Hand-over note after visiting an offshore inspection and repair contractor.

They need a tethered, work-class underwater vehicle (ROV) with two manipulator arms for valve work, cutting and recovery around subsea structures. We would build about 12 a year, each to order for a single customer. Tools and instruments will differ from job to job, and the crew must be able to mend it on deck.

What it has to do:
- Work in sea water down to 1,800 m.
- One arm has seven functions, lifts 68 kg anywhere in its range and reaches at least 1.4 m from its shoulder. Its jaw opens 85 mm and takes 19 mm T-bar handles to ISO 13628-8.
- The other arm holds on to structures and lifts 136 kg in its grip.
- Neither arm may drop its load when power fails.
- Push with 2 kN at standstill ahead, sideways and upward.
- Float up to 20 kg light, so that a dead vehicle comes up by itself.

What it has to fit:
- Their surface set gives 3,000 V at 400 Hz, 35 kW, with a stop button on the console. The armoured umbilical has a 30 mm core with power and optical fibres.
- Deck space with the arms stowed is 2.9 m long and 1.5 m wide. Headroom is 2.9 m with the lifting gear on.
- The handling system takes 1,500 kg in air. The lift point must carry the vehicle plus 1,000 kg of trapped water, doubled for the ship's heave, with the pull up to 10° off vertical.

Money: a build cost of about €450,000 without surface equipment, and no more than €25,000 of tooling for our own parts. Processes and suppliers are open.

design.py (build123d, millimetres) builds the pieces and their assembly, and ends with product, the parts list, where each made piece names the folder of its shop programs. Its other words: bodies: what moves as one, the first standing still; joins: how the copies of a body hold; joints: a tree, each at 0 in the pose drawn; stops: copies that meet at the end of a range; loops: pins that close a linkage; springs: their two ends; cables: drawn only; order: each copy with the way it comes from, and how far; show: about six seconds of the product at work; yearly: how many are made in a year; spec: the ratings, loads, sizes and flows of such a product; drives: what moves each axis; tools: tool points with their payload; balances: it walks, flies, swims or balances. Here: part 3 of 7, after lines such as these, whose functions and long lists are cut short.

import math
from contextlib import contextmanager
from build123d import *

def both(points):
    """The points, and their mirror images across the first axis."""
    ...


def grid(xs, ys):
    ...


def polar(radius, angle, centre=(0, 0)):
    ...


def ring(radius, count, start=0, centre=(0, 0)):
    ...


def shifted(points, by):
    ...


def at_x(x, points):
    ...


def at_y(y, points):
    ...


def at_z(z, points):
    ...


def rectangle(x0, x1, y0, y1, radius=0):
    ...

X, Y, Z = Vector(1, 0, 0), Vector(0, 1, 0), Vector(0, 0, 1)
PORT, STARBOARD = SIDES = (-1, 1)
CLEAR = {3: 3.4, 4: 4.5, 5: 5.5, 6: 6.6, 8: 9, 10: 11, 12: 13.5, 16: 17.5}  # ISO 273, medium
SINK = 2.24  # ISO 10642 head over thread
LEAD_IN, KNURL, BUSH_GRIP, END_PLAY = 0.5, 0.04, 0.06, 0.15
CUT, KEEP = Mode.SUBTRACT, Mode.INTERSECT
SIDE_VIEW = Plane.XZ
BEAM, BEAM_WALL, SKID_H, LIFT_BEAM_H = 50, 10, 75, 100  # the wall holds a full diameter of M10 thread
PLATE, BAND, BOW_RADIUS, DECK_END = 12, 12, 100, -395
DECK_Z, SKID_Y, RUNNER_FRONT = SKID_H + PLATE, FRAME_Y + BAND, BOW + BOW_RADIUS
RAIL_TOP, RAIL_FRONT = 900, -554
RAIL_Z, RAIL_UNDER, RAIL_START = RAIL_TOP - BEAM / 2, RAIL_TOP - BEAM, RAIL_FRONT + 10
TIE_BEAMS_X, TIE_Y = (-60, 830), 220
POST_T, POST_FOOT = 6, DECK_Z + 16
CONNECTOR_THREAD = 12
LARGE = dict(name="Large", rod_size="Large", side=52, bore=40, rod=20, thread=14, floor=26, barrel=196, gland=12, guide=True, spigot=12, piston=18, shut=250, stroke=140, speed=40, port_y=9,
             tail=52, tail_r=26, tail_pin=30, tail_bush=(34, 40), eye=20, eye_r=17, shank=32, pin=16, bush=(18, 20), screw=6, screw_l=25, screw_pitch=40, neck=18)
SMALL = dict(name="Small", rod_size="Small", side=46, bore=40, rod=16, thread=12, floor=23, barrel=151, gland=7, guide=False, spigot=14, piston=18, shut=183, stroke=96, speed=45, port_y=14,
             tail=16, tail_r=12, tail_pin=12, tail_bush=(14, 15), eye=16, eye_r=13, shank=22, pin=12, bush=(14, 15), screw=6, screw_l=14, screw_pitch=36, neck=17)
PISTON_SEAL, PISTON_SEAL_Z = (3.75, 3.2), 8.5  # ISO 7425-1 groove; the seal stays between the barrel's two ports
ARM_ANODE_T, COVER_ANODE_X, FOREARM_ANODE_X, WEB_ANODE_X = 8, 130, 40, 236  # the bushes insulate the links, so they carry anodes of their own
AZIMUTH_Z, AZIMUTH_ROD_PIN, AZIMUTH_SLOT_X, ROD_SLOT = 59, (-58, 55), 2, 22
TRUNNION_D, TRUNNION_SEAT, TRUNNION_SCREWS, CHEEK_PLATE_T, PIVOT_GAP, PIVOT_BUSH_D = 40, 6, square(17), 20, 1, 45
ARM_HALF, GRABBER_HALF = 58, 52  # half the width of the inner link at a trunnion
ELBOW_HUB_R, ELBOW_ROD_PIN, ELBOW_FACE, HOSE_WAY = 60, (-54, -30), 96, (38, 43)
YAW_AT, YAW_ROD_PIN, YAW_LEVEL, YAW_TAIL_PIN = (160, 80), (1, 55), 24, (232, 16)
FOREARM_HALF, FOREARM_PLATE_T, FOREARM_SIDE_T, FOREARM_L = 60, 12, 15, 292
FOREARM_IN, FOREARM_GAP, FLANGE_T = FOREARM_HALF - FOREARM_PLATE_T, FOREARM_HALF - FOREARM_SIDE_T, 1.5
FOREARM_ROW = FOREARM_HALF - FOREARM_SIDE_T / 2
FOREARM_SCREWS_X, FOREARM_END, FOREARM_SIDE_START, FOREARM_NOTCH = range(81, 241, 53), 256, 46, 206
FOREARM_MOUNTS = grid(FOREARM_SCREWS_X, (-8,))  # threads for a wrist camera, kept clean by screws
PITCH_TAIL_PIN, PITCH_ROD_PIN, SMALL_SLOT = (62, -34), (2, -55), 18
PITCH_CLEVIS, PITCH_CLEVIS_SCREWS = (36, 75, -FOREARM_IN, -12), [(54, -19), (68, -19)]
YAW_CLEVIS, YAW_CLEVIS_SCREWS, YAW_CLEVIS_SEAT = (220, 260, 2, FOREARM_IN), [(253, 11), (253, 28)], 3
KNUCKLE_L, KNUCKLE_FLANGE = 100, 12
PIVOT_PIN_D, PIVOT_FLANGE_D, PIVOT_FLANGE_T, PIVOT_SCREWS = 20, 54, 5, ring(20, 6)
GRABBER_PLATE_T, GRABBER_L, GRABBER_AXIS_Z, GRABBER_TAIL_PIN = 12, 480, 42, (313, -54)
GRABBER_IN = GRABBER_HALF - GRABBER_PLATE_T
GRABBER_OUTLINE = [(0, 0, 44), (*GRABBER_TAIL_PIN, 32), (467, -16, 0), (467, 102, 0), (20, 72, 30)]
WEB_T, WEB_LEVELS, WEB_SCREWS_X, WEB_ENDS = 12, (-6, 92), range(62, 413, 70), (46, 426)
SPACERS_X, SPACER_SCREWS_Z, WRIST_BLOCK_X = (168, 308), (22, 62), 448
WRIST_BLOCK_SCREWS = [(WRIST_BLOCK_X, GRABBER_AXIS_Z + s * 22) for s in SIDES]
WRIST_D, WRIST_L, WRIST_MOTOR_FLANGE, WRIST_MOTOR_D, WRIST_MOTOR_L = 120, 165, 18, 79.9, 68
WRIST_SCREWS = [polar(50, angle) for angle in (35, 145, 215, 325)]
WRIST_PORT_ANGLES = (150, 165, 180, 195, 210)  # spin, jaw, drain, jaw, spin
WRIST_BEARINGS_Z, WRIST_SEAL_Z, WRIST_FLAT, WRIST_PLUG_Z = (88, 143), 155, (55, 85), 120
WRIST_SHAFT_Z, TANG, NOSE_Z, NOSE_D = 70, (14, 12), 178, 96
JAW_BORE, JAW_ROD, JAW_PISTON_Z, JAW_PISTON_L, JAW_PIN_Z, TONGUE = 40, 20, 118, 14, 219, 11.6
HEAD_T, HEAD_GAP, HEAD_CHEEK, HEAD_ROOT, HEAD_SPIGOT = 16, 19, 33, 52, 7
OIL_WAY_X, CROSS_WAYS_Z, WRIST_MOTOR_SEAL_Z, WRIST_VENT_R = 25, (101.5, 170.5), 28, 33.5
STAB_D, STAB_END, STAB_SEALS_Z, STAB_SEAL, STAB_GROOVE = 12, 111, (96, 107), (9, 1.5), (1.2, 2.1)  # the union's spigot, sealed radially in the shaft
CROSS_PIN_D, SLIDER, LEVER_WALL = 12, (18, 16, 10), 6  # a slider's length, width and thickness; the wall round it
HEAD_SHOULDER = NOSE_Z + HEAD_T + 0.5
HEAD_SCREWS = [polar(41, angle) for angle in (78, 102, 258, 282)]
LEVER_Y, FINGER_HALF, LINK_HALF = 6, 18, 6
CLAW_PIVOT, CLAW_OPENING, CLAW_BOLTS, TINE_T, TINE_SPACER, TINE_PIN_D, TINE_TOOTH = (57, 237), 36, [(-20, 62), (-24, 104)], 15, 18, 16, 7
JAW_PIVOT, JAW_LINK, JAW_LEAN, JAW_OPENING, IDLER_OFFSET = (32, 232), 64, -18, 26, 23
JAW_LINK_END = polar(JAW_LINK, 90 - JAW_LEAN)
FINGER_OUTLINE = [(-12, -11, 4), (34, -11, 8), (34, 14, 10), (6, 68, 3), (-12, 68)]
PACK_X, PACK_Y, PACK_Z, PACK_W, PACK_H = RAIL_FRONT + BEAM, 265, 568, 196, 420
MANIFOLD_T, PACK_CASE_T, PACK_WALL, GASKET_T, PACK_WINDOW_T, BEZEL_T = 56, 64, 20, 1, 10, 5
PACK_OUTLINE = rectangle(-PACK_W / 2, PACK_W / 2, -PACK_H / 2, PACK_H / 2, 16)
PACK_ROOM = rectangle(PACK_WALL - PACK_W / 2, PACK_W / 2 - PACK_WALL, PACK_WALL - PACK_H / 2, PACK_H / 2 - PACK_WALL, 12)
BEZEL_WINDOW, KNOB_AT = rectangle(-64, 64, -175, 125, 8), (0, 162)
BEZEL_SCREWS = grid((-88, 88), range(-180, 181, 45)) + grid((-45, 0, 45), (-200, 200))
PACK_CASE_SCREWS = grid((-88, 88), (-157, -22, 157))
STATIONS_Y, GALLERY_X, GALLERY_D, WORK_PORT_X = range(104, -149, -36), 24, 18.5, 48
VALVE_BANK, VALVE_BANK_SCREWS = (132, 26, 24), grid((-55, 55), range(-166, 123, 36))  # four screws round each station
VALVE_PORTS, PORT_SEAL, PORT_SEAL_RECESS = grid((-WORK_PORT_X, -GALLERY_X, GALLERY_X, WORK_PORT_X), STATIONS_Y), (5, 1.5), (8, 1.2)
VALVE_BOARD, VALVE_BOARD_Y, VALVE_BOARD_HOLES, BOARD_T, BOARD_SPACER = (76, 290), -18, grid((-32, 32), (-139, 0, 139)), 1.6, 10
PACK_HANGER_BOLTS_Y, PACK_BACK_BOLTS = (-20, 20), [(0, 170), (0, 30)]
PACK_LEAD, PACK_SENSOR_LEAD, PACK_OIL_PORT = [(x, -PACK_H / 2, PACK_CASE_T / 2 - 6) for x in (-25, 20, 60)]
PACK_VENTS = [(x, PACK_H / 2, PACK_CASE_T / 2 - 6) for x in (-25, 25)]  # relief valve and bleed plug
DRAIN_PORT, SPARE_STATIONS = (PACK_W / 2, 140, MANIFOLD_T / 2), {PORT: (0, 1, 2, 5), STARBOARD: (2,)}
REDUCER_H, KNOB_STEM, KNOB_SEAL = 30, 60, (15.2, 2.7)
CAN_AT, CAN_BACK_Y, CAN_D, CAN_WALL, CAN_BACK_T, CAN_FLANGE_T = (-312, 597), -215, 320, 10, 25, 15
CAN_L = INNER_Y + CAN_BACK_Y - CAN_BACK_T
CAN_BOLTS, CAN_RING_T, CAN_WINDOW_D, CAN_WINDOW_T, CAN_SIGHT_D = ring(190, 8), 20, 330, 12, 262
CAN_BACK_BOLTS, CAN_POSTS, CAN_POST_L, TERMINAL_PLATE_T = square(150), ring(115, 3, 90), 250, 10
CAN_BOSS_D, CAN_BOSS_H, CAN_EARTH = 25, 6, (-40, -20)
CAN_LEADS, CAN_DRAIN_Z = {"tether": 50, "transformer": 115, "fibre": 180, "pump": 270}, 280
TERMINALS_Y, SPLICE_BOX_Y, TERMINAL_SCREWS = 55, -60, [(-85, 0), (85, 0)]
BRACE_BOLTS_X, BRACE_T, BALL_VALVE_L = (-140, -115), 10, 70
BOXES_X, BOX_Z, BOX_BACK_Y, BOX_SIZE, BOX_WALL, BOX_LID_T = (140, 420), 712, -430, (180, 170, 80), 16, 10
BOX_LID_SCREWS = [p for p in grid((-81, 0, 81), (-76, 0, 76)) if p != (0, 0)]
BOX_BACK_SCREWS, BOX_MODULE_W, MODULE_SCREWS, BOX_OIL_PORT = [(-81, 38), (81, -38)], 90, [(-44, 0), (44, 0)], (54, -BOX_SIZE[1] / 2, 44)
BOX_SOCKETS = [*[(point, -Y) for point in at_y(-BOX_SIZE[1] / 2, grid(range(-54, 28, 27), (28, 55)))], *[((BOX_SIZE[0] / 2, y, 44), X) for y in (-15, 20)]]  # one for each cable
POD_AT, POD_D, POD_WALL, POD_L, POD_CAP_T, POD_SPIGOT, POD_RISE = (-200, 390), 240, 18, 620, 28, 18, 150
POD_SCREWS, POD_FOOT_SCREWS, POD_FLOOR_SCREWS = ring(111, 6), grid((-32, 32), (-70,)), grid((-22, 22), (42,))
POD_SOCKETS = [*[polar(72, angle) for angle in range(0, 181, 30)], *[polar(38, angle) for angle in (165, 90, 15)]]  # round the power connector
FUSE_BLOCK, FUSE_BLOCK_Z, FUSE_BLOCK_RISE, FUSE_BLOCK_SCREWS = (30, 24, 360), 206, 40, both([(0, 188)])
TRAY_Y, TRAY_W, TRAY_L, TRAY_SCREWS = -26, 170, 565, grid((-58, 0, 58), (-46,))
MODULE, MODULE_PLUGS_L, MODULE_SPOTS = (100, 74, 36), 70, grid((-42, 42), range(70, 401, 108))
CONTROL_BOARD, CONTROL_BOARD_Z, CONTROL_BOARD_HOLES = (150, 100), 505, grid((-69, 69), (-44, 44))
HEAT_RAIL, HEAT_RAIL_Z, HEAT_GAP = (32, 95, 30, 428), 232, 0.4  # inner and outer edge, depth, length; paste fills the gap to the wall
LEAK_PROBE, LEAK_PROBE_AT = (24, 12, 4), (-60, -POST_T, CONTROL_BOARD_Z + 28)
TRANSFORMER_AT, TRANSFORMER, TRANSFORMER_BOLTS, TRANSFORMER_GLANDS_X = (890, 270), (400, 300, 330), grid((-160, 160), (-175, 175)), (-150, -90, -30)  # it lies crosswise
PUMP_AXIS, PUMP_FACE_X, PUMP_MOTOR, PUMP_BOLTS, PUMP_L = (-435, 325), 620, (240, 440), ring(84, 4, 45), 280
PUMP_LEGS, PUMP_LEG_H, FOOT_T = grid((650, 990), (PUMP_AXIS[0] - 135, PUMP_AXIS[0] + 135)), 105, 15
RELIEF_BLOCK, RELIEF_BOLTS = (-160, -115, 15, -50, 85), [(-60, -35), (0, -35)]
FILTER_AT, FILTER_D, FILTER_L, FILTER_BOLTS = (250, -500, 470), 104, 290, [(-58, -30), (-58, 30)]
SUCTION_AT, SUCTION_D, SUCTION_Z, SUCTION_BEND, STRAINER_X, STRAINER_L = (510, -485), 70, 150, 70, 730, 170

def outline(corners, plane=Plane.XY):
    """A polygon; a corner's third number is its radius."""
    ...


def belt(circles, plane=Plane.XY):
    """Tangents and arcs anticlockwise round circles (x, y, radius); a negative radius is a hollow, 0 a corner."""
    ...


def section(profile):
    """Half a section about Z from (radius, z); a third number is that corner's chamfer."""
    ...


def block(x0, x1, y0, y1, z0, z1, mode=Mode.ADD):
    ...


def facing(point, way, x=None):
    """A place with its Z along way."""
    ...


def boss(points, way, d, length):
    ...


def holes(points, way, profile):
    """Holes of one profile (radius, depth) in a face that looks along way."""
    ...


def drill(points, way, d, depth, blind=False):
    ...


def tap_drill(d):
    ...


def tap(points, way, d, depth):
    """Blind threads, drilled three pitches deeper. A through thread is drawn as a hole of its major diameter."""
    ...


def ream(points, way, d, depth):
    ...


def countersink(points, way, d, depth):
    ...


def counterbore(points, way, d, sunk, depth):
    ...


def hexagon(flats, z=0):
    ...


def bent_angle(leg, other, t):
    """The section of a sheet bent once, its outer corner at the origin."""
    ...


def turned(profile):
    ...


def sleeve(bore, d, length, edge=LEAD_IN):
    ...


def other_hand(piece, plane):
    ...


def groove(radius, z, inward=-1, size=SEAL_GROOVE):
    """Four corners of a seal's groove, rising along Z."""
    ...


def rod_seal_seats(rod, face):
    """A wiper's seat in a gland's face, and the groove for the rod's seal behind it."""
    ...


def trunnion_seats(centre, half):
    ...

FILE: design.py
def make_elbow_link():
    x, z = YAW_AT
    lug, half = (x + YAW_ROD_PIN[0], YAW_ROD_PIN[1]), FOREARM_IN - FLANGE_T - 0.1
    with BuildPart() as link:
        extrude(belt([(0, 0, ELBOW_HUB_R), (ELBOW_FACE, z - FOREARM_HALF, 0), (ELBOW_FACE, z + FOREARM_HALF, 0), (ELBOW_FACE - 10, z + FOREARM_HALF, 0)], SIDE_VIEW), ARM_HALF, both=True)
        extrude(belt([(0, 0, ELBOW_HUB_R), (*ELBOW_ROD_PIN, 18)], SIDE_VIEW), 30, both=True)
        extrude(belt([(ELBOW_FACE, -32, 0), (x, 0, 32), (*lug, 14), (x - 42, 44, -12), (ELBOW_FACE, 32, 0)], Plane.XY.offset(z)), half, both=True)
        block(ELBOW_FACE, 2 * x, 32, 70, z - half, z + 4, CUT)
        extrude(outline(rectangle(x + 10, 2 * x, 0, z + 4, 8.5), SIDE_VIEW.offset(-22)), -ARM_HALF, mode=CUT)
        block(x - 22, 2 * x, -70, 70, z + YAW_LEVEL - SMALL_SLOT / 2, z + YAW_LEVEL + SMALL_SLOT / 2, CUT)
        block(-90, ELBOW_FACE, -ROD_SLOT / 2, ROD_SLOT / 2, -70, -5, CUT)
        for side in SIDES:
            extrude(outline([(-8, 52, 5.5), (ELBOW_FACE - 10, 40, 5.5), (ELBOW_FACE - 10, 126, 5.5)], SIDE_VIEW.offset(side * ARM_HALF)), -side * 28, mode=CUT)
        drill(both([(*HOSE_WAY, -ELBOW_HUB_R)]), -Z, 23, 2 * ELBOW_HUB_R)
        trunnion_seats((0, 0), ARM_HALF)
        ream(at_y(30, [ELBOW_ROD_PIN]), Y, LARGE["pin"], 60)
        for side in SIDES:
            drill(at_y(side * ARM_HALF, [ELBOW_ROD_PIN]), Y * side, 2 * LARGE["pin"], ARM_HALF - 30)
        ream([(x, 0, z + half)], Z, 23, 2 * half)
        ream([(*lug, z + half)], Z, SMALL["pin"], half)
    return link.part


def forearm_screws(notched):
    return [(x, y) for x, y in grid(FOREARM_SCREWS_X, (-FOREARM_ROW, FOREARM_ROW)) if not (notched and y > 0 and x < FOREARM_NOTCH)]


def forearm_plate_outline():
    return belt([(0, 0, FOREARM_HALF), (FOREARM_END - 6, 6 - FOREARM_HALF, 6), (FOREARM_END - 6, FOREARM_HALF - 6, 6)])


def make_forearm_top_plate():
    with BuildPart() as plate:
        extrude(forearm_plate_outline(), FOREARM_PLATE_T)
        chamfer(plate.edges().group_by(Axis.Z)[-1], 1)
        ream([(0, 0, FOREARM_PLATE_T)], Z, PIVOT_PIN_D, FOREARM_PLATE_T)
        drill(at_z(FOREARM_PLATE_T, PIVOT_SCREWS), Z, 4, FOREARM_PLATE_T)
        ream([(*YAW_TAIL_PIN, FOREARM_PLATE_T)], Z, SMALL["tail_pin"], FOREARM_PLATE_T)
        counterbore(at_z(FOREARM_PLATE_T, forearm_screws(True)), Z, 6, 5, FOREARM_PLATE_T)
        holes(at_z(FOREARM_PLATE_T, FOREARM_MOUNTS), Z, [(3 * SINK + 0.1, 0), (3, 3 * SINK - 2.9), (3, FOREARM_PLATE_T), (0, FOREARM_PLATE_T)])
    return plate.part


def make_forearm_bottom_plate():
    with BuildPart() as plate:
        extrude(forearm_plate_outline(), FOREARM_PLATE_T)
        extrude(outline(rectangle(PITCH_CLEVIS[1] - 4, FOREARM_L, -32, 32, 8)), FOREARM_PLATE_T, mode=CUT)
        ream([(0, 0, FOREARM_PLATE_T)], Z, PIVOT_PIN_D, FOREARM_PLATE_T)
        counterbore(at_z(FOREARM_PLATE_T, forearm_screws(False)), Z, 6, 6, FOREARM_PLATE_T)
        drill([(FOREARM_ANODE_X, 0, FOREARM_PLATE_T)], Z, 6, FOREARM_PLATE_T)
    return plate.part


def forearm_side(side):
    """A side of the forearm, its outer face at z = 0, looking up for port and down for starboard."""
    out = Z * -side
    with BuildPart() as plate:
        extrude(belt([(FOREARM_SIDE_START, -FOREARM_IN, 0), (FOREARM_END, -FOREARM_IN, 0), (FOREARM_L, 0, 34), (FOREARM_END, FOREARM_IN, 0), (FOREARM_SIDE_START, FOREARM_IN, 0)]), side * FOREARM_SIDE_T)
        ream([(FOREARM_L, 0, 0)], out, PIVOT_PIN_D, FOREARM_SIDE_T)
        ream([(*PITCH_TAIL_PIN, 0)], out, SMALL["tail_pin"], FOREARM_SIDE_T)
        extrude(outline(rectangle(YAW_CLEVIS[0] - 0.05, YAW_CLEVIS[1] + 0.05, YAW_CLEVIS[2] - 7, 70, 6.5), Plane.XY.offset(side * FOREARM_SIDE_T)), -side * YAW_CLEVIS_SEAT, mode=CUT)
        counterbore(at_z(0, PITCH_CLEVIS_SCREWS + YAW_CLEVIS_SCREWS), out, 6, 5, FOREARM_SIDE_T)
        tap([(x, -FOREARM_IN, side * FOREARM_SIDE_T / 2) for x in FOREARM_SCREWS_X], -Y, 6, 12)
        tap([(x, FOREARM_IN, side * FOREARM_SIDE_T / 2) for x in FOREARM_SCREWS_X], Y, 6, 11)
    return plate.part


def make_outer_forearm_side():
    return forearm_side(-1)


def make_inner_forearm_side():
    with BuildPart() as plate:
        add(forearm_side(1))
        extrude(outline(rectangle(0, FOREARM_NOTCH, 0, 70, 8)), FOREARM_SIDE_T, mode=CUT)
        drill(at_z(0, shifted(PIVOT_SCREWS, (FOREARM_L, 0))), -Z, 4, FOREARM_SIDE_T)
    return plate.part


def make_pitch_clevis():
    x0, x1, z0, z1 = PITCH_CLEVIS
    with BuildPart() as clevis:
        block(x0, x1, -FOREARM_GAP, FOREARM_GAP, z0, z1)
        extrude(outline(rectangle(PITCH_TAIL_PIN[0] - 18, x1 + 20, -SMALL_SLOT / 2 + 0.5, SMALL_SLOT / 2 - 0.5, 6.2), Plane.XY.offset(z0)), PITCH_TAIL_PIN[1] + SMALL["tail_r"] + 2 - z0, mode=CUT)
        ream(at_y(FOREARM_GAP, [PITCH_TAIL_PIN]), Y, SMALL["tail_pin"], 2 * FOREARM_GAP)
        for side in SIDES:
            tap(at_y(side * FOREARM_GAP, PITCH_CLEVIS_SCREWS), Y * side, 6, 14)
    return clevis.part


def make_yaw_clevis():
    x0, x1, z0, z1 = YAW_CLEVIS
    half = FOREARM_GAP + YAW_CLEVIS_SEAT
    with BuildPart() as clevis:  # let into both sides, which take its thrust
        block(x0, x1, -half, half, z0, z1)
        block(x0, YAW_TAIL_PIN[0] + SMALL["tail_r"] + 2, -half, half, YAW_LEVEL - SMALL_SLOT / 2 + 0.5, YAW_LEVEL + SMALL_SLOT / 2 - 0.5, CUT)
        ream([(*YAW_TAIL_PIN, z1)], Z, SMALL["tail_pin"], z1 - z0)
        for side in SIDES:
            tap(at_y(side * half, YAW_CLEVIS_SCREWS), Y * side, 6, 17)
    return clevis.part


def make_pivot_pin():
    r = PIVOT_PIN_D / 2 - 0.02
    with BuildPart() as pin:
        revolve(section([(0, -2 * FOREARM_HALF), (r, -2 * FOREARM_HALF, 1), (r, 0), (PIVOT_FLANGE_D / 2, 0), (PIVOT_FLANGE_D / 2, PIVOT_FLANGE_T, 1), (0, PIVOT_FLANGE_T)]), Axis.Z)
        countersink(at_z(PIVOT_FLANGE_T, PIVOT_SCREWS), Z, 4, PIVOT_FLANGE_T)
        tap([(0, 0, PIVOT_FLANGE_T)], Z, 10, 10)  # for a puller
    return pin.part


def make_flanged_bush():
    return turned([(10, -10), (11.5 + BUSH_GRIP / 2, -10, 0.4), (11.5 + BUSH_GRIP / 2, 0), (15, 0), (15, FLANGE_T), (10, FLANGE_T)])


def wrist_flange(x, z):
    boss([(x, 0, z)], -X, WRIST_D, KNUCKLE_FLANGE)
    drill([(x, across, z + up) for up, across in WRIST_SCREWS], X, CLEAR[6], KNUCKLE_FLANGE)


def make_wrist_knuckle():
    half, neck = FOREARM_GAP - FLANGE_T - 0.1, KNUCKLE_L - KNUCKLE_FLANGE
    with BuildPart() as knuckle:
        extrude(belt([(0, 0, 26), (neck, -26, 0), (neck, 26, 0)], SIDE_VIEW), half, both=True)
        extrude(belt([(0, 0, 24), (*PITCH_ROD_PIN, 14), (50, -20, 0)], SIDE_VIEW), 20, both=True)
        fillet(knuckle.edges().filter_by(Axis.Y).sort_by_distance((44, 0, -26))[0], 9)
        block(-30, 30, -SMALL_SLOT / 2, SMALL_SLOT / 2, -70, 30, CUT)
        ream([(0, half, 0)], Y, 23, 2 * half)
        ream(at_y(20, [PITCH_ROD_PIN]), Y, SMALL["pin"], 40)
        wrist_flange(KNUCKLE_L, 0)
    return knuckle.part


# ---- Grabber
def grabber_screws():
    return grid(WEB_SCREWS_X, WEB_LEVELS) + grid(SPACERS_X, SPACER_SCREWS_Z)


def make_inner_grabber_plate():
    with BuildPart() as plate:
        extrude(belt(GRABBER_OUTLINE), GRABBER_PLATE_T)
        chamfer(plate.edges().group_by(Axis.Z)[-1], 1)
        with BuildSketch(Plane.XY.offset(GRABBER_PLATE_T)):
            with Locations(*[(x + 52, GRABBER_AXIS_Z) for x in WEB_SCREWS_X[:-1]]):
                SlotOverall(76, 9, rotation=90)
        extrude(amount=-3, mode=CUT)
        ream([(0, 0, GRABBER_PLATE_T)], Z, TRUNNION_D, TRUNNION_SEAT)
        drill(at_z(GRABBER_PLATE_T, TRUNNION_SCREWS), Z, CLEAR[6], GRABBER_PLATE_T)
        ream([(*GRABBER_TAIL_PIN, GRABBER_PLATE_T)], Z, LARGE["tail_pin"], GRABBER_PLATE_T)
        counterbore(at_z(GRABBER_PLATE_T, grabber_screws()), Z, 6, 6, GRABBER_PLATE_T)
        countersink(at_z(GRABBER_PLATE_T, WRIST_BLOCK_SCREWS), Z, 10, GRABBER_PLATE_T)
    return plate.part


def make_outer_grabber_plate():
    return other_hand(make_inner_grabber_plate(), Plane.XY)


def make_grabber_web():
    with BuildPart() as web:
        block(*WEB_ENDS, -GRABBER_IN, GRABBER_IN, -WEB_T / 2, WEB_T / 2)
        for side in SIDES:
            tap([(x, side * GRABBER_IN, 0) for x in WEB_SCREWS_X], Y * side, 6, 12)
        drill([(WEB_ANODE_X, 0, WEB_T / 2)], Z, 6, WEB_T)
    return web.part


def make_grabber_spacer():
    with BuildPart() as spacer:
        block(-8, 8, -GRABBER_IN, GRABBER_IN, SPACER_SCREWS_Z[0] - 8, SPACER_SCREWS_Z[1] + 8)
        for side in SIDES:
            tap([(0, side * GRABBER_IN, z) for z in SPACER_SCREWS_Z], Y * side, 6, 12)
    return spacer.part


def make_root_spacer():
    with BuildPart() as spacer:
        revolve(section([(0, -GRABBER_IN), (19, -GRABBER_IN, 1), (19, GRABBER_IN, 1), (0, GRABBER_IN)]), Axis.Z)
        for side in SIDES:
            tap(at_z(side * GRABBER_IN, TRUNNION_SCREWS), Z * side, 6, 16)
    return spacer.part


def make_wrist_block():
    with BuildPart() as mount:
        block(WRIST_BLOCK_X - 16, GRABBER_L - KNUCKLE_FLANGE, -GRABBER_IN, GRABBER_IN, GRABBER_AXIS_Z - 33, GRABBER_AXIS_Z + 33)
        wrist_flange(GRABBER_L, GRABBER_AXIS_Z)
        for side in SIDES:
            tap(at_y(side * GRABBER_IN, WRIST_BLOCK_SCREWS), Y * side, 10, 21)
    return mount.part


# ---- Wrist and jaws
def wrist_ports():
    return [(*polar(WRIST_D / 2 + 10, angle), -14) for angle in WRIST_PORT_ANGLES]


def make_wrist_motor_case():
    r, drain, level = WRIST_MOTOR_D / 2, wrist_ports()[2], WRIST_MOTOR_FLANGE / 2
    with BuildPart() as case:
        revolve(section([(0, 0), (WRIST_D / 2, 0, 0.5), (WRIST_D / 2, WRIST_MOTOR_FLANGE, 0.5), (r, WRIST_MOTOR_FLANGE), *groove(r, WRIST_MOTOR_SEAL_Z), (r, WRIST_MOTOR_L, 1),
                         (29.1, WRIST_MOTOR_L), (29.1, 24), (0, 24)]), Axis.Z)
        drill(at_z(0, WRIST_SCREWS), -Z, CLEAR[6], WRIST_MOTOR_FLANGE)
        for x, y, z in wrist_ports():
            boss([(x * 1.1, y * 1.1, level)], -Vector(x, y), 12, 20)
        boss(wrist_ports(), Z, 9, 22)
        # The bearing chamber is open to the case drain, so the reservoir keeps it full and above the sea's pressure
        drill([(-WRIST_VENT_R, 0, WRIST_MOTOR_L)], Z, 3, WRIST_MOTOR_L - level)
        drill([(3 - WRIST_VENT_R, 0, level)], X, 4, 6 - drain[0] - WRIST_VENT_R)
        drill([drain], -Z, 3, level - drain[2])
    return case.part


def make_wrist_motor_output():
    r, root = STAB_D / 2 - 0.02, WRIST_SHAFT_Z + TANG[1]
    with BuildPart() as output:
        boss([(0, 0, 24.1)], Z, 58, WRIST_SHAFT_Z + TANG[1] - 24.1)
        for side in SIDES:
            block(-30, 30, side * (TANG[0] / 2 - 0.02), side * 30, WRIST_SHAFT_Z, NOSE_Z, CUT)
        revolve(section([(0, root), (r, root), *[corner for z in STAB_SEALS_Z for corner in groove(r, z, size=STAB_GROOVE)], (r, STAB_END, 1), (0, STAB_END)]), Axis.Z)
        drill([(-2, 0, STAB_END)], Z, 2.5, STAB_END - root)  # the union's port that opens the jaw
        drill([(r, 0, CROSS_WAYS_Z[0])], X, 2.5, r - 1)  # and, between the seals, the one that shuts it
    return output.part


def make_wrist_housing():
    rear, front = WRIST_BEARINGS_Z
    seat = 78.04 / 2  # G7
    with BuildPart() as housing:
        revolve(section([(40, WRIST_MOTOR_FLANGE, 1), (WRIST_D / 2, WRIST_MOTOR_FLANGE, 0.5), (WRIST_D / 2, WRIST_L, 2), (45, WRIST_L, 0.5), (45, WRIST_SEAL_Z), (seat, WRIST_SEAL_Z, 0.5),
                         (seat, front), (36.5, front), (36.5, rear + 10), (seat, rear + 10), (seat, rear - 1, 0.5), (40, rear - 1)]), Axis.Z)
        for side in SIDES:
            block(-30, 30, side * WRIST_FLAT[0], side * WRIST_D, WRIST_FLAT[1], WRIST_L, CUT)
        drill([(0, WRIST_FLAT[0], WRIST_PLUG_Z)], Y, 12, 22)
        tap(at_z(WRIST_MOTOR_FLANGE, WRIST_SCREWS), -Z, 6, 18)
    return housing.part


def make_oil_plug():
    with BuildPart() as plug:
        revolve(section([(0, -12), (6, -12, 1), (6, 0), (12, 0), (12, 5, 2), (0, 5)]), Axis.Z)
        extrude(hexagon(6, 5), -5, mode=CUT)
    return plug.part


def make_wrist_shaft():
    rear, front = WRIST_BEARINGS_Z
    seat, (low, high) = 60.01 / 2, CROSS_WAYS_Z  # k5
    deep = STAB_END + 2 - WRIST_SHAFT_Z - TANG[1]
    with BuildPart() as shaft:
        revolve(section([(2, WRIST_SHAFT_Z), (seat, WRIST_SHAFT_Z, 1), (seat, rear - 2.15), (28.5, rear - 2.15), (28.5, rear), (seat, rear), (seat, front + 10), (32.5, front + 10), (32.5, front + 11),
                         (35, front + 11, 1), (35, WRIST_L + 1), (NOSE_D / 2, WRIST_L + 1, 0.5), (NOSE_D / 2, NOSE_Z, 0.5), (JAW_BORE / 2, NOSE_Z, 1), (JAW_BORE / 2, JAW_PISTON_Z), (2, JAW_PISTON_Z)]), Axis.Z)
        holes([(0, 0, WRIST_SHAFT_Z + TANG[1])], -Z, [(STAB_D / 2 + 0.8, 0), (STAB_D / 2, 0.8), (STAB_D / 2, deep), (0, deep)])
        block(-31, 31, -TANG[0] / 2, TANG[0] / 2, WRIST_SHAFT_Z, WRIST_SHAFT_Z + TANG[1], CUT)
        drill(at_z(NOSE_Z, HEAD_SCREWS), Z, 8, NOSE_Z - WRIST_L - 1)
        drill([(OIL_WAY_X, 0, NOSE_Z)], Z, 6, NOSE_Z - low + 2.5)  # oil to the rod side of the jaw piston; expanders shut all three drillings
        drill([(-seat, 0, low)], -X, 4, seat + OIL_WAY_X - 0.5, blind=True)
        drill([(NOSE_D / 2, 0, high)], X, 3, NOSE_D / 2)
        drill([(NOSE_D / 2, 0, high)], X, 4, 5)
    return shaft.part


def make_expander(d):
    return turned([(0, -d - 1), (d / 2 + KNURL, -d - 1, 0.3), (d / 2 + KNURL, -1), (0.35 * d, -1), (0, -1.6)])


def make_jaw_piston():
    r, top = JAW_BORE / 2 - 0.03, JAW_PIN_Z + CROSS_PIN_D
    with BuildPart() as piston:
        revolve(section([(0, JAW_PISTON_Z), (r, JAW_PISTON_Z, 1), *groove(r, JAW_PISTON_Z + JAW_PISTON_L / 2, size=PISTON_SEAL), (r, JAW_PISTON_Z + JAW_PISTON_L, 1),
                         (JAW_ROD / 2 - 0.02, JAW_PISTON_Z + JAW_PISTON_L), (JAW_ROD / 2 - 0.02, top, 2), (0, top)]), Axis.Z)
        for side in SIDES:
            block(-11, 11, side * TONGUE / 2, side * 11, JAW_PIN_Z - 22, top, CUT)
        ream([(0, TONGUE / 2, JAW_PIN_Z)], Y, CROSS_PIN_D, TONGUE)
    return piston.part


def jaw_head(cheek, pivots, pin, stroke):
    """The wrist's nose: the jaw piston's gland and stop, with two cheeks for the fingers' pins."""
    spigot, stop, step = JAW_BORE / 2 - 0.03, JAW_PISTON_Z + JAW_PISTON_L + stroke, NOSE_Z - HEAD_SPIGOT
    with BuildPart() as head:
        extrude(belt(cheek, SIDE_VIEW), HEAD_CHEEK, both=True)
        block(-90, 90, -HEAD_GAP, HEAD_GAP, NOSE_Z, 2 * NOSE_Z, CUT)
        revolve(section([(0, stop), (16, stop, 0.5), (16, step), (spigot, step, 0.8), *groove(spigot, NOSE_Z - 3.2), (spigot, NOSE_Z), (NOSE_D / 2, NOSE_Z),
                         (NOSE_D / 2, NOSE_Z + HEAD_T), (0, NOSE_Z + HEAD_T)]), Axis.Z)
        revolve(outline(rectangle(NOSE_D / 2, NOSE_D, NOSE_Z, HEAD_SHOULDER), SIDE_VIEW), Axis.Z, mode=CUT)
        ream([(0, 0, stop)], -Z, JAW_ROD, NOSE_Z + HEAD_T - stop)
        rod_seal_seats(JAW_ROD, NOSE_Z + HEAD_T)
        drill(at_z(NOSE_Z, HEAD_SCREWS), -Z, CLEAR[8], HEAD_T)
        drill([(0, HEAD_CHEEK, JAW_PIN_Z)], Y, CROSS_PIN_D + 1, 2 * HEAD_CHEEK)  # the cross pin's way in
        ream(at_y(HEAD_CHEEK, [(s * x, z) for x, z in pivots for s in SIDES]), Y, pin, 2 * HEAD_CHEEK)
    return head.part


def make_claw_head():
    (x, z), root = CLAW_PIVOT, NOSE_Z + HEAD_T
    return jaw_head([(HEAD_ROOT, root, 0), (x, z, 18), (0, z + 50, -45), (-x, z, 18), (-HEAD_ROOT, root, 0)], [CLAW_PIVOT], 16, CLAW_OPENING)


def make_jaw_head():
    (x, z), root = JAW_PIVOT, NOSE_Z + HEAD_T
    return jaw_head([(HEAD_ROOT, root, 0), (x + IDLER_OFFSET, z, 13), (-x - IDLER_OFFSET, z, 13), (-HEAD_ROOT, root, 0)], [JAW_PIVOT, (x + IDLER_OFFSET, z)], 10, JAW_OPENING)

def slotted_lever(pivot, hub_r, pin):
    """A finger's hub, and the lever that reaches in to the jaw piston: its slider runs in a pocket of its inner face."""
    centre = Vector(-pivot[0], 0, JAW_PIN_Z - pivot[1])
    plane = Plane((0, LEVER_Y, 0), centre, -Y)
    near, far, half = pivot[0] - SLIDER[0] / 2 - 0.5, centre.length + SLIDER[0] / 2 + 0.5, SLIDER[1] / 2 + 0.03
    corners = [(x, half, LEVER_WALL) for x in ((far, near) if hub_r < half + LEVER_WALL else (far,))]
    boss([(0, -FINGER_HALF, 0)], Y, 2 * hub_r, 2 * FINGER_HALF)
    extrude(belt([*corners, (0, 0, hub_r), *[(x, -y, r) for x, y, r in reversed(corners)]], plane), LEVER_Y - FINGER_HALF)
    extrude(outline(rectangle(near - 2, far + 2, -half, half, 4.2), plane), -SLIDER[2] - END_PLAY, mode=CUT)
    drill([centre + Y * LEVER_Y], -Y, CROSS_PIN_D + 1, FINGER_HALF - LEVER_Y)  # the cross pin's way in
    ream([(0, FINGER_HALF, 0)], Y, pin, 2 * FINGER_HALF)


def make_jaw_slider():
    long, wide, thick = SLIDER
    with BuildPart() as slider:  # at full grip its flat bears 75 MPa, its bore 90
        extrude(outline(rectangle(-long / 2, long / 2, -wide / 2, wide / 2, 2)), thick)
        drill([(0, 0, thick)], Z, CROSS_PIN_D + 0.1, thick)
    return slider.part


def make_claw_root():
    with BuildPart() as root:
        extrude(belt([(0, 0, 17), (*CLAW_BOLTS[1], 20), (*CLAW_BOLTS[0], 20)], SIDE_VIEW), FINGER_HALF, both=True)
        slotted_lever(CLAW_PIVOT, 17, LARGE["bush"][0])
        fillet(root.edges().filter_by(Axis.Y).sort_by_distance((-22, 12, 10))[0], 4.2)
        ream(at_y(FINGER_HALF, CLAW_BOLTS), Y, TINE_PIN_D, 2 * FINGER_HALF)
    return root.part


def make_tine():
    with BuildPart() as tine:
        with BuildSketch():
            with BuildLine():
                heel = Line((-46, 120), (-44, 42))
                Polyline((-44, 42), (2, 42), (0, 120))
                ThreePointArc((0, 120), (-48, 232), (-148, 279))
                Line((-148, 279), (-150, 269))
                belly = ThreePointArc((-150, 269), (-76, 216), (-46, 120))
            make_face()
            grip = [(belly, 1 - k * TINE_TOOTH / belly.length) for k in range(1, 8)] + [(heel, k * TINE_TOOTH / heel.length) for k in range(11)]
            with Locations(*[facing(edge @ u, Z, edge % u) * Pos(0, -1) for edge, u in grip]):
                RegularPolygon(3, 4, mode=CUT)
        extrude(amount=TINE_T)
        ream(at_z(TINE_T, CLAW_BOLTS), Z, TINE_PIN_D, TINE_T)
    return tine.part


def make_tine_spacer():
    return turned(sleeve(TINE_PIN_D + 0.5, 25, TINE_SPACER))


def make_tine_pin(spread):
    """Fitted through the root and both its tines, it takes the grip's 5.6 kN; the screws in its ends only clamp."""
    r, half = TINE_PIN_D / 2 - 0.015, FINGER_HALF + spread + TINE_T - 0.5
    with BuildPart() as pin:
        revolve(section([(0, -half), (r, -half, 0.8), (r, half, 0.8), (0, half)]), Axis.Z)
        for end in SIDES:
            tap([(0, 0, end * half)], Z * end, 8, 16)
    return pin.part


def make_jaw_crank():
    with BuildPart() as crank:
        extrude(belt([(0, 0, 9.5), (*JAW_LINK_END, 9.5)], SIDE_VIEW), LINK_HALF, both=True)
        slotted_lever(JAW_PIVOT, 10.5, 10.05)
        ream(at_y(LINK_HALF, [JAW_LINK_END]), Y, 10.05, 2 * LINK_HALF)
    return crank.part


def make_jaw_idler():
    with BuildPart() as idler:
        extrude(belt([(0, 0, 9.5), (0, JAW_LINK, 9.5)], SIDE_VIEW), LINK_HALF, both=True)
        boss([(0, -FINGER_HALF, 0)], Y, 19, 2 * FINGER_HALF)
        ream([(0, FINGER_HALF, 0)], Y, 10.05, 2 * FINGER_HALF)
        ream([(0, LINK_HALF, JAW_LINK)], Y, 10.05, 2 * LINK_HALF)
    return idler.part


def make_jaw_finger():
    with BuildPart() as finger:
        extrude(outline(FINGER_OUTLINE, SIDE_VIEW), FINGER_HALF, both=True)
        block(-20, 40, -LINK_HALF - 0.3, LINK_HALF + 0.3, -20, 12, CUT)
        drill([(FINGER_OUTLINE[0][0], FINGER_HALF, 38)], Y, 19, 2 * FINGER_HALF)  # ISO 13628-8 T-bar handle
        ream(at_y(FINGER_HALF, [(0, 0), (IDLER_OFFSET, 0)]), Y, 10, 2 * FINGER_HALF)
    return finger.part


# ---- Valve packs
def work_ports(side):
    return [(side * PACK_W / 2, y, MANIFOLD_T / 2) for y in STATIONS_Y]


def gallery_ends(end):
    return [(x, end * PACK_H / 2, MANIFOLD_T / 2) for x in (-GALLERY_X, GALLERY_X)]


def make_manifold():
    with BuildPart() as manifold:
        extrude(outline(PACK_OUTLINE), MANIFOLD_T)
        for side in SIDES:
            drill(gallery_ends(side), Y * side, GALLERY_D, PACK_H / 2)
            drill(gallery_ends(side), Y * side, 20, 24)
            drill(work_ports(side), X * side, tap_drill(6), PACK_W / 2 - WORK_PORT_X + 3, blind=True)
            drill(work_ports(side), X * side, 6, 9)
        drill([DRAIN_PORT], X, tap_drill(6), PACK_W / 2 - GALLERY_X)  # the wrist's case drains freely into the return gallery
        drill([DRAIN_PORT], X, 6, 9)
        drill(at_z(MANIFOLD_T, VALVE_PORTS), Z, 4, MANIFOLD_T / 2)
        tap(at_z(MANIFOLD_T, VALVE_BANK_SCREWS), Z, 6, 14)
        drill(at_z(MANIFOLD_T, PACK_CASE_SCREWS), Z, CLEAR[6], MANIFOLD_T)
        tap(at_z(0, PACK_BACK_BOLTS), -Z, 10, 18)
    return manifold.part


def make_pack_case():
    with BuildPart() as case:
        extrude(outline(PACK_OUTLINE), PACK_CASE_T)
        extrude(outline(PACK_ROOM), PACK_CASE_T, mode=CUT)
        tap(at_z(PACK_CASE_T, BEZEL_SCREWS), Z, 5, 12)
        tap(at_z(0, PACK_CASE_SCREWS), -Z, 6, 16)
        drill([PACK_LEAD, PACK_SENSOR_LEAD], -Y, 12, PACK_WALL)
        drill(PACK_VENTS, Y, 12, PACK_WALL)
        drill([PACK_OIL_PORT], -Y, tap_drill(6), PACK_WALL)
        drill([PACK_OIL_PORT], -Y, 6, 9)
    return case.part


def make_pack_gasket():
    with BuildPart() as gasket:
        extrude(outline(PACK_OUTLINE), 1.2 * GASKET_T)
        extrude(outline(PACK_ROOM), 1.2 * GASKET_T, mode=CUT)
        drill(at_z(0, BEZEL_SCREWS + PACK_CASE_SCREWS), -Z, CLEAR[6], 2 * GASKET_T)
    return gasket.part


def make_pack_window():
    with BuildPart() as window:
        extrude(outline(PACK_OUTLINE), PACK_WINDOW_T)
        drill(at_z(PACK_WINDOW_T, BEZEL_SCREWS), Z, CLEAR[5], PACK_WINDOW_T)
        drill([(*KNOB_AT, PACK_WINDOW_T)], Z, 12.5, PACK_WINDOW_T)
        drill([(*KNOB_AT, PACK_WINDOW_T)], Z, *KNOB_SEAL)
    return window.part


def make_bezel():
    with BuildPart() as bezel:
        extrude(outline(PACK_OUTLINE), BEZEL_T)
        extrude(outline(BEZEL_WINDOW), BEZEL_T, mode=CUT)
        drill(at_z(BEZEL_T, BEZEL_SCREWS), Z, CLEAR[5], BEZEL_T)
        drill([(*KNOB_AT, BEZEL_T)], Z, CLEAR[12], BEZEL_T)
    return bezel.part


def make_pressure_knob():
    with BuildPart() as knob:
        revolve(section([(0, -KNOB_STEM), (3, -KNOB_STEM, 0.5), (3, -20), (6, -20, 1), (6, 0), (15, 0), (15, 9, 2), (0, 9)]), Axis.Z)
        extrude(hexagon(8, 9), -5, mode=CUT)
    return knob.part


def make_valve_bank():
    long, wide, high = VALVE_BANK
    with BuildPart() as bank:
        block(-62, 62, -176, 140, 0, 8)
        block(-38, 38, -166, 176, 0, high)
        boss([(*KNOB_AT, 0)], Z, 24, REDUCER_H)
        boss([(-long / 2, y, high / 2 + 1) for y in STATIONS_Y], X, wide - 4, long)
        drill(at_z(8, VALVE_BANK_SCREWS), Z, CLEAR[6], 8)
        drill(at_z(0, VALVE_PORTS), -Z, *PORT_SEAL_RECESS)
        drill(at_z(0, VALVE_PORTS), -Z, 4, high / 2)
        drill(at_z(high, shifted(VALVE_BOARD_HOLES, (0, VALVE_BOARD_Y))), Z, 3, 8)
        drill([(*KNOB_AT, REDUCER_H)], Z, 6, 12)
    return bank.part


def make_board(size, screws_at):
    with BuildPart() as board:
        extrude(outline(rectangle(-size[0] / 2, size[0] / 2, -size[1] / 2, size[1] / 2)), BOARD_T)
        drill(at_z(BOARD_T, screws_at), Z, 3.2, BOARD_T)
    return board.part


def make_valve_board():
    return make_board(VALVE_BOARD, VALVE_BOARD_HOLES)


def make_control_board():
    return make_board(CONTROL_BOARD, CONTROL_BOARD_HOLES)


def make_gallery_plug():
    with BuildPart() as plug:
        boss([(0, 0, 0)], -Z, 20, 20)
        extrude(hexagon(27), 9)
    return plug.part


def make_case_relief_valve():
    with BuildPart() as valve:
        revolve(section([(0, -12), (6, -12, 1), (6, 0), (8, 0), (8, 30, 2), (0, 30)]), Axis.Z)
        extrude(hexagon(19), 12)
    return valve.part


def make_pack_hanger():
    with BuildPart() as hanger:
        extrude(outline(rectangle(-38, 38, 0, RAIL_TOP - PACK_Z - 4, 8)), PLATE)
        drill(at_z(PLATE, PACK_BACK_BOLTS + grid(PACK_HANGER_BOLTS_Y, (RAIL_Z - PACK_Z,))), Z, CLEAR[10], PLATE)
    return hanger.part


# ---- Tether termination and junction boxes
def lobed_ring():
    lobes = []
    for k, bolt in enumerate(CAN_BOLTS):
        lobes += [(*polar(195.2, 45 * k - 12.5), -20), (*bolt, 19), (*polar(195.2, 45 * k + 12.5), -20), (0, 0, 175)]
    return belt(lobes)


def make_can_back():
    with BuildPart() as back:
        boss([(0, 0, 0)], Z, CAN_D + 16, CAN_BACK_T)
        tap(at_z(0, CAN_BACK_BOLTS), -Z, 10, 15)
        tap(at_z(CAN_BACK_T, [*CAN_POSTS, CAN_EARTH]), Z, 6, 14)
    return back.part


def make_can_barrel():
    with BuildPart() as barrel:
        boss([(0, 0, 0)], Z, CAN_D, CAN_L)
        Hole(CAN_D / 2 - CAN_WALL)
        drill([(CAN_D / 2, 0, z) for z in CAN_LEADS.values()], X, CAN_BOSS_D, 2 * CAN_WALL)
        drill([(0, -CAN_D / 2, CAN_DRAIN_Z)], -Y, CAN_BOSS_D, 2 * CAN_WALL)
    return barrel.part


def make_can_boss(d):
    """A flat seat and a full thread for a fitting in the round wall."""
    neck, long = CAN_BOSS_D / 2 - 0.15, 20
    return turned([(d / 2, -long), (neck, -long, 0.5), (neck, -CAN_BOSS_H), (24, -CAN_BOSS_H), (24, 0, 0.5), (d / 2, 0)])


def make_earth_lug():
    with BuildPart() as lug:
        extrude(belt([(0, 0, 6), (12, 0, 3)]), 1)
        boss([(9, 0, 3)], X, 5.6, 10)
        Hole(3.25)
    return lug.part


def make_can_flange():
    with BuildPart() as flange:
        extrude(lobed_ring(), CAN_FLANGE_T)
        Hole(CAN_D / 2 - CAN_WALL - 4)
        revolve(section([(152.1, CAN_FLANGE_T - 3.2), (156.9, CAN_FLANGE_T - 3.2), (156.9, CAN_FLANGE_T), (152.1, CAN_FLANGE_T)]), Axis.Z, mode=CUT)  # O-ring groove
        drill(at_z(CAN_FLANGE_T, CAN_BOLTS), Z, 12, CAN_FLANGE_T)
        drill(at_z(CAN_FLANGE_T, CAN_BOLTS[2:3]), Z, CLEAR[12], CAN_FLANGE_T)  # the top bolt runs on through the brace
    return flange.part


def make_can_window():
    with BuildPart() as window:
        boss([(0, 0, 0)], Z, CAN_WINDOW_D, CAN_WINDOW_T)
    return window.part


def make_clamp_ring():
    with BuildPart() as clamp:
        extrude(lobed_ring(), CAN_RING_T)
        Hole(CAN_SIGHT_D / 2)
        drill([(0, 0, 0)], -Z, CAN_WINDOW_D + 1, CAN_WINDOW_T)
        drill(at_z(CAN_RING_T, CAN_BOLTS), Z, CLEAR[12], CAN_RING_T)
    return clamp.part


def make_terminal_plate():
    with BuildPart() as plate:
        boss([(0, 0, 0)], Z, CAN_SIGHT_D + 14, TERMINAL_PLATE_T)
        drill(at_z(TERMINAL_PLATE_T, CAN_POSTS), Z, CLEAR[6], TERMINAL_PLATE_T)
        drill([(x, y, TERMINAL_PLATE_T) for x, _ in TERMINAL_SCREWS for y in (TERMINALS_Y, SPLICE_BOX_Y)], Z, 5, TERMINAL_PLATE_T)
        drill([(x, -5, TERMINAL_PLATE_T) for x in (-60, 0, 60)], Z, 40, TERMINAL_PLATE_T)
    return plate.part


def make_terminal_row():
    with BuildPart() as row:
        block(-93, 93, -12, 12, 0, 6)
        with Locations((0, 0, 26)), GridLocations(16, 0, 9, 1):
            Box(14, 70, 46)
        drill(at_z(6, TERMINAL_SCREWS), Z, CLEAR[5], 6)
    return row.part


def make_splice_box():
    with BuildPart() as box:
        block(-91, 91, -8, 8, 0, 6)
        extrude(outline(rectangle(-70, 70, -30, 30, 10)), 32)
        drill(at_z(6, TERMINAL_SCREWS), Z, CLEAR[5], 6)
    return box.part


def make_can_hanger():
    x, z = CAN_AT
    front, aft = RAIL_FRONT + BEAM, TIE_BEAMS_X[0] - BEAM / 2
    with BuildPart() as hanger:
        extrude(outline([(front, RAIL_TOP - 4), (front, RAIL_UNDER), (x - 105, z - 105, 30), (x + 105, z - 105, 30), (aft, RAIL_UNDER), (aft, RAIL_TOP - 4)]), PLATE)
        drill(at_z(PLATE, shifted(CAN_BACK_BOLTS, CAN_AT)), Z, CLEAR[10], PLATE)
    return hanger.part


def make_brace():
    foot = shifted(CAN_BOLTS, CAN_AT)[2]
    with BuildPart() as brace:
        extrude(belt([(*foot, 19), (BRACE_BOLTS_X[1], RAIL_Z, 19), (BRACE_BOLTS_X[0], RAIL_Z, 19)]), BRACE_T)
        drill([(*foot, BRACE_T)], Z, CLEAR[12], BRACE_T)
        drill([(x, RAIL_Z, BRACE_T) for x in BRACE_BOLTS_X], Z, 10, BRACE_T)
    return brace.part


def box_outline(inset, radius):
    return outline(rectangle(inset - BOX_SIZE[0] / 2, BOX_SIZE[0] / 2 - inset, inset - BOX_SIZE[1] / 2, BOX_SIZE[1] / 2 - inset, radius), Plane.XY.offset(inset))


def make_junction_box():
    with BuildPart() as box:
        extrude(box_outline(0, 10), BOX_SIZE[2])
        extrude(box_outline(BOX_WALL, 14), BOX_SIZE[2], mode=CUT)
        tap(at_z(BOX_SIZE[2], BOX_LID_SCREWS), Z, 6, 11)
        tap(at_z(0, BOX_BACK_SCREWS), -Z, 8, 16)
        tap(at_z(BOX_WALL, MODULE_SCREWS), Z, 5, 10)
        for point, way in [*BOX_SOCKETS, (BOX_OIL_PORT, -Y)]:
            drill([point], way, CONNECTOR_THREAD, BOX_WALL)
    return box.part


def make_box_lid():
    with BuildPart() as lid:
        extrude(box_outline(0, 10), BOX_LID_T)
        drill(at_z(BOX_LID_T, BOX_LID_SCREWS), Z, CLEAR[6], BOX_LID_T)
    return lid.part


def make_box_gasket():
    with BuildPart() as gasket:
        extrude(box_outline(0, 10), 1.2 * GASKET_T)
        extrude(box_outline(BOX_WALL, 14), -BOX_WALL, mode=CUT)
        drill(at_z(0, BOX_LID_SCREWS), -Z, CLEAR[6], 2 * GASKET_T)
    return gasket.part


def make_box_hanger():
    with BuildPart() as hanger:
        extrude(outline(rectangle(BOXES_X[0] - 100, BOXES_X[1] + 100, BOX_Z - 60, RAIL_TOP - LIFT_BEAM_H, 6)), PLATE)
        drill([(x + dx, BOX_Z + dz, PLATE) for x in BOXES_X for dx, dz in BOX_BACK_SCREWS], Z, CLEAR[8], PLATE)
    return hanger.part


def make_leak_probe():
    with BuildPart() as probe:
        Box(*LEAK_PROBE, align=(Align.CENTER, Align.CENTER, Align.MIN))
    return probe.part


def make_module(wide):
    """A potted power module on a flanged base."""
    long, _, high = MODULE
    with BuildPart() as module:
        extrude(outline(rectangle(-long / 2, long / 2, -wide / 2, wide / 2, 4)), 4)
        block(12 - long / 2, long / 2 - 12, -wide / 2, wide / 2, 0, high - 8)
        block(-MODULE_PLUGS_L / 2, MODULE_PLUGS_L / 2, -8, 8, 0, high)
        drill(at_z(4, MODULE_SCREWS), Z, CLEAR[5], 4)
    return module.part


def make_cable_gland():
    with BuildPart() as gland:
        revolve(section([(0, -20), (10, -20), (10, 0), (19, 0), (19, 45, 3), (0, 45)]), Axis.Z)
        extrude(hexagon(41), 12)
    return gland.part


def make_ball_valve():
    with BuildPart() as valve:
        boss([(0, 0, 0)], -Z, 12, 12)
        extrude(hexagon(22), BALL_VALVE_L)
        boss([(0, 0, 50)], Y, 10, 18)
    return valve.part


def make_valve_handle():
    with BuildPart() as handle:
        extrude(belt([(-20, 50, 10), (30, 50, 8)], SIDE_VIEW.offset(-18)), -8)
    return handle.part


# ---- Electronics pod
def make_pod_tube():
    with BuildPart() as tube:
        revolve(section(sleeve(POD_D - 2 * POD_WALL, POD_D, POD_L, 1.5)), Axis.Z)
        tap(at_z(POD_L, POD_SCREWS), Z, 8, 20)
        tap(at_z(0, POD_SCREWS), -Z, 8, 20)
    return tube.part


def make_pod_cap():
    r = POD_D / 2 - POD_WALL - 0.1
    with BuildPart() as cap:
        revolve(section([(0, -POD_CAP_T), (POD_D / 2, -POD_CAP_T, 2), (POD_D / 2, 0, 0.5), (r, 0), (r, 6), (r - 3.1, 6), (r - 3.1, 10.8), (r, 10.8), (r, POD_SPIGOT, 1.5), (0, POD_SPIGOT)]), Axis.Z)
        drill(at_z(-POD_CAP_T, POD_SCREWS), -Z, CLEAR[8], POD_CAP_T)
        drill(at_z(-POD_CAP_T, POD_SOCKETS), -Z, tap_drill(12), POD_CAP_T + POD_SPIGOT)
        drill(at_z(-POD_CAP_T, POD_SOCKETS), -Z, 12, 18)
        drill([(0, 0, -POD_CAP_T)], -Z, tap_drill(20), POD_CAP_T + POD_SPIGOT)
        drill([(0, 0, -POD_CAP_T)], -Z, 20, 24)
        tap(at_z(-POD_CAP_T, POD_FOOT_SCREWS), -Z, 10, 17)
        tap(at_z(POD_SPIGOT, TRAY_SCREWS), Z, 6, 14)
    return cap.part


def make_pod_foot():
    with BuildPart() as foot:
        extrude(outline(bent_angle(POD_RISE - 52, 62, POST_T), Plane.YZ), 46, both=True)
        drill(at_z(0, shifted(POD_FOOT_SCREWS, (0, POD_RISE))), -Z, CLEAR[10], POST_T)
        drill(at_y(0, POD_FLOOR_SCREWS), -Y, CLEAR[10], POST_T)
    return foot.part


def make_tray():
    with BuildPart() as tray:
        extrude(outline([(-c[0], *c[1:]) for c in bent_angle(28, TRAY_L, POST_T)], Plane.YZ), TRAY_W / 2, both=True)
        drill(at_z(0, shifted(TRAY_SCREWS, (0, -TRAY_Y))), -Z, CLEAR[6], POST_T)
        drill([(x, 0, z + along) for x, z in MODULE_SPOTS for along, _ in MODULE_SCREWS], Y, CLEAR[5], POST_T)
        drill([(0, 0, CONTROL_BOARD_Z + along) for along, _ in MODULE_SCREWS], Y, 5, POST_T)
        drill(at_y(0, shifted(CONTROL_BOARD_HOLES, (0, CONTROL_BOARD_Z))), Y, 3, POST_T)
        drill(at_y(0, shifted(FUSE_BLOCK_SCREWS, (0, FUSE_BLOCK_Z))), Y, 4, POST_T)
    return tray.part


def make_heat_rail():
    inner, outer, deep, long = HEAT_RAIL
    with BuildPart() as rail:  # two of them lead the drives' 470 W into the wet wall
        boss([(0, -TRAY_Y, -long / 2)], Z, POD_D - 2 * (POD_WALL + HEAT_GAP), long)
        block(inner, outer, -POST_T - deep, -POST_T, -long, long, KEEP)
        tap([(x, -POST_T, z + along - HEAT_RAIL_Z) for x, z in MODULE_SPOTS for along, _ in MODULE_SCREWS if x > 0], Y, 5, 12)
    return rail.part


def make_bulkhead_connector(d, stud, flats, long):
    neck, nut = flats / 2 - 1, flats / 2 + 1
    with BuildPart() as connector:
        revolve(section([(0, -stud), (d / 2, -stud), (d / 2, 0), (neck, 0), (neck, 14), (nut, 14), (nut, long - 21), (neck, long - 21), (d / 2, long), (0, long)]), Axis.Z)
        extrude(hexagon(flats), 8)
    return connector.part


def make_fuse_block():
    wide, high, long = FUSE_BLOCK
    with BuildPart() as bus:
        block(-wide / 2, wide / 2, -long / 2 - 16, long / 2 + 16, 0, 4)
        extrude(outline(rectangle(-wide / 2, wide / 2, -long / 2, long / 2, 3)), high)
        drill(at_z(4, FUSE_BLOCK_SCREWS), Z, CLEAR[4], 4)
    return bus.part


# ---- Power pack
def make_transformer():
    long, wide, high = TRANSFORMER
    with BuildPart() as tank:
        extrude(outline(rectangle(-long / 2, long / 2, -wide / 2, wide / 2, 25)), high)
        extrude(outline(rectangle(-long / 2 - 10, long / 2 + 10, -wide / 2 - 10, wide / 2 + 10, 30), Plane.XY.offset(high)), -24)
        for x, _ in TRANSFORMER_BOLTS[::2]:
            block(x - 25, x + 25, -wide / 2 - 45, wide / 2 + 45, 0, FOOT_T)
        with Locations((0, 0, high / 2)), GridLocations(40, 0, 7, 1):
            Box(6, wide + 30, high - 100)
        boss(at_z(high, grid(TRANSFORMER_GLANDS_X, (0,))), Z, 40, 30)
        drill(at_z(FOOT_T, TRANSFORMER_BOLTS), Z, CLEAR[10], FOOT_T)
    return tank.part


def make_pump_motor():
    d, long = PUMP_MOTOR
    sole, legs = DECK_Z + PUMP_LEG_H - PUMP_AXIS[1], shifted(PUMP_LEGS, (-PUMP_FACE_X, -PUMP_AXIS[0]))
    with BuildPart() as motor:
        boss([(0, 0, 0)], X, d - 14, long)
        boss([(0, 0, 0), (long - 50, 0, 0)], X, d, 30)
        boss(at_x(long, ring(90, 6)), X, 18, 12)
        for x, _ in legs[::2]:
            block(x - 25, x + 25, -155, 155, sole, sole + FOOT_T)
            block(x - 25, x + 25, -70, 70, sole, -60)
        boss([(45, -70, 0)], Z, 50, 135)
        drill(at_z(sole + FOOT_T, legs), Z, CLEAR[10], FOOT_T)
        drill(at_x(0, PUMP_BOLTS), -X, 10, 25)
    return motor.part


def make_pump():
    with BuildPart() as pump:
        boss([(0, 0, 0)], -X, 196, 15)
        boss([(0, 0, 0)], -X, 130, 70)
        extrude(outline(rectangle(-90, 90, -80, 80, 12), Plane.YZ.offset(-70)), 110 - PUMP_L)
        extrude(outline(rectangle(-96, 96, -84, 84, 50), Plane.YZ.offset(-PUMP_L)), 40)
        boss([(SUCTION_AT[0] - PUMP_FACE_X, SUCTION_AT[1] - PUMP_AXIS[0], 0)], -Z, SUCTION_D - 12, 100)
        drill(at_x(-PUMP_L, RELIEF_BOLTS), -X, 10, 25)
        drill(at_x(0, PUMP_BOLTS), X, CLEAR[10], 15)
    return pump.part


def make_relief_block():
    front, y0, y1, z0, z1 = RELIEF_BLOCK
    origin = (FILTER_AT[0] - PUMP_FACE_X + PUMP_L, FILTER_AT[1] - PUMP_AXIS[0])
    with BuildPart() as valves:
        block(front, 0, y0, y1, z0, z1)
        boss([(-50, y0, 30), (-110, y0, 30)], -Y, 36, 15)
        drill(at_x(0, RELIEF_BOLTS), X, CLEAR[10], -front)
        drill(at_z(z1, shifted(FILTER_BOLTS, origin)), Z, 8, 20)
        drill([(front, y0 + 20, 10)], -X, 12, 14)
    return valves.part
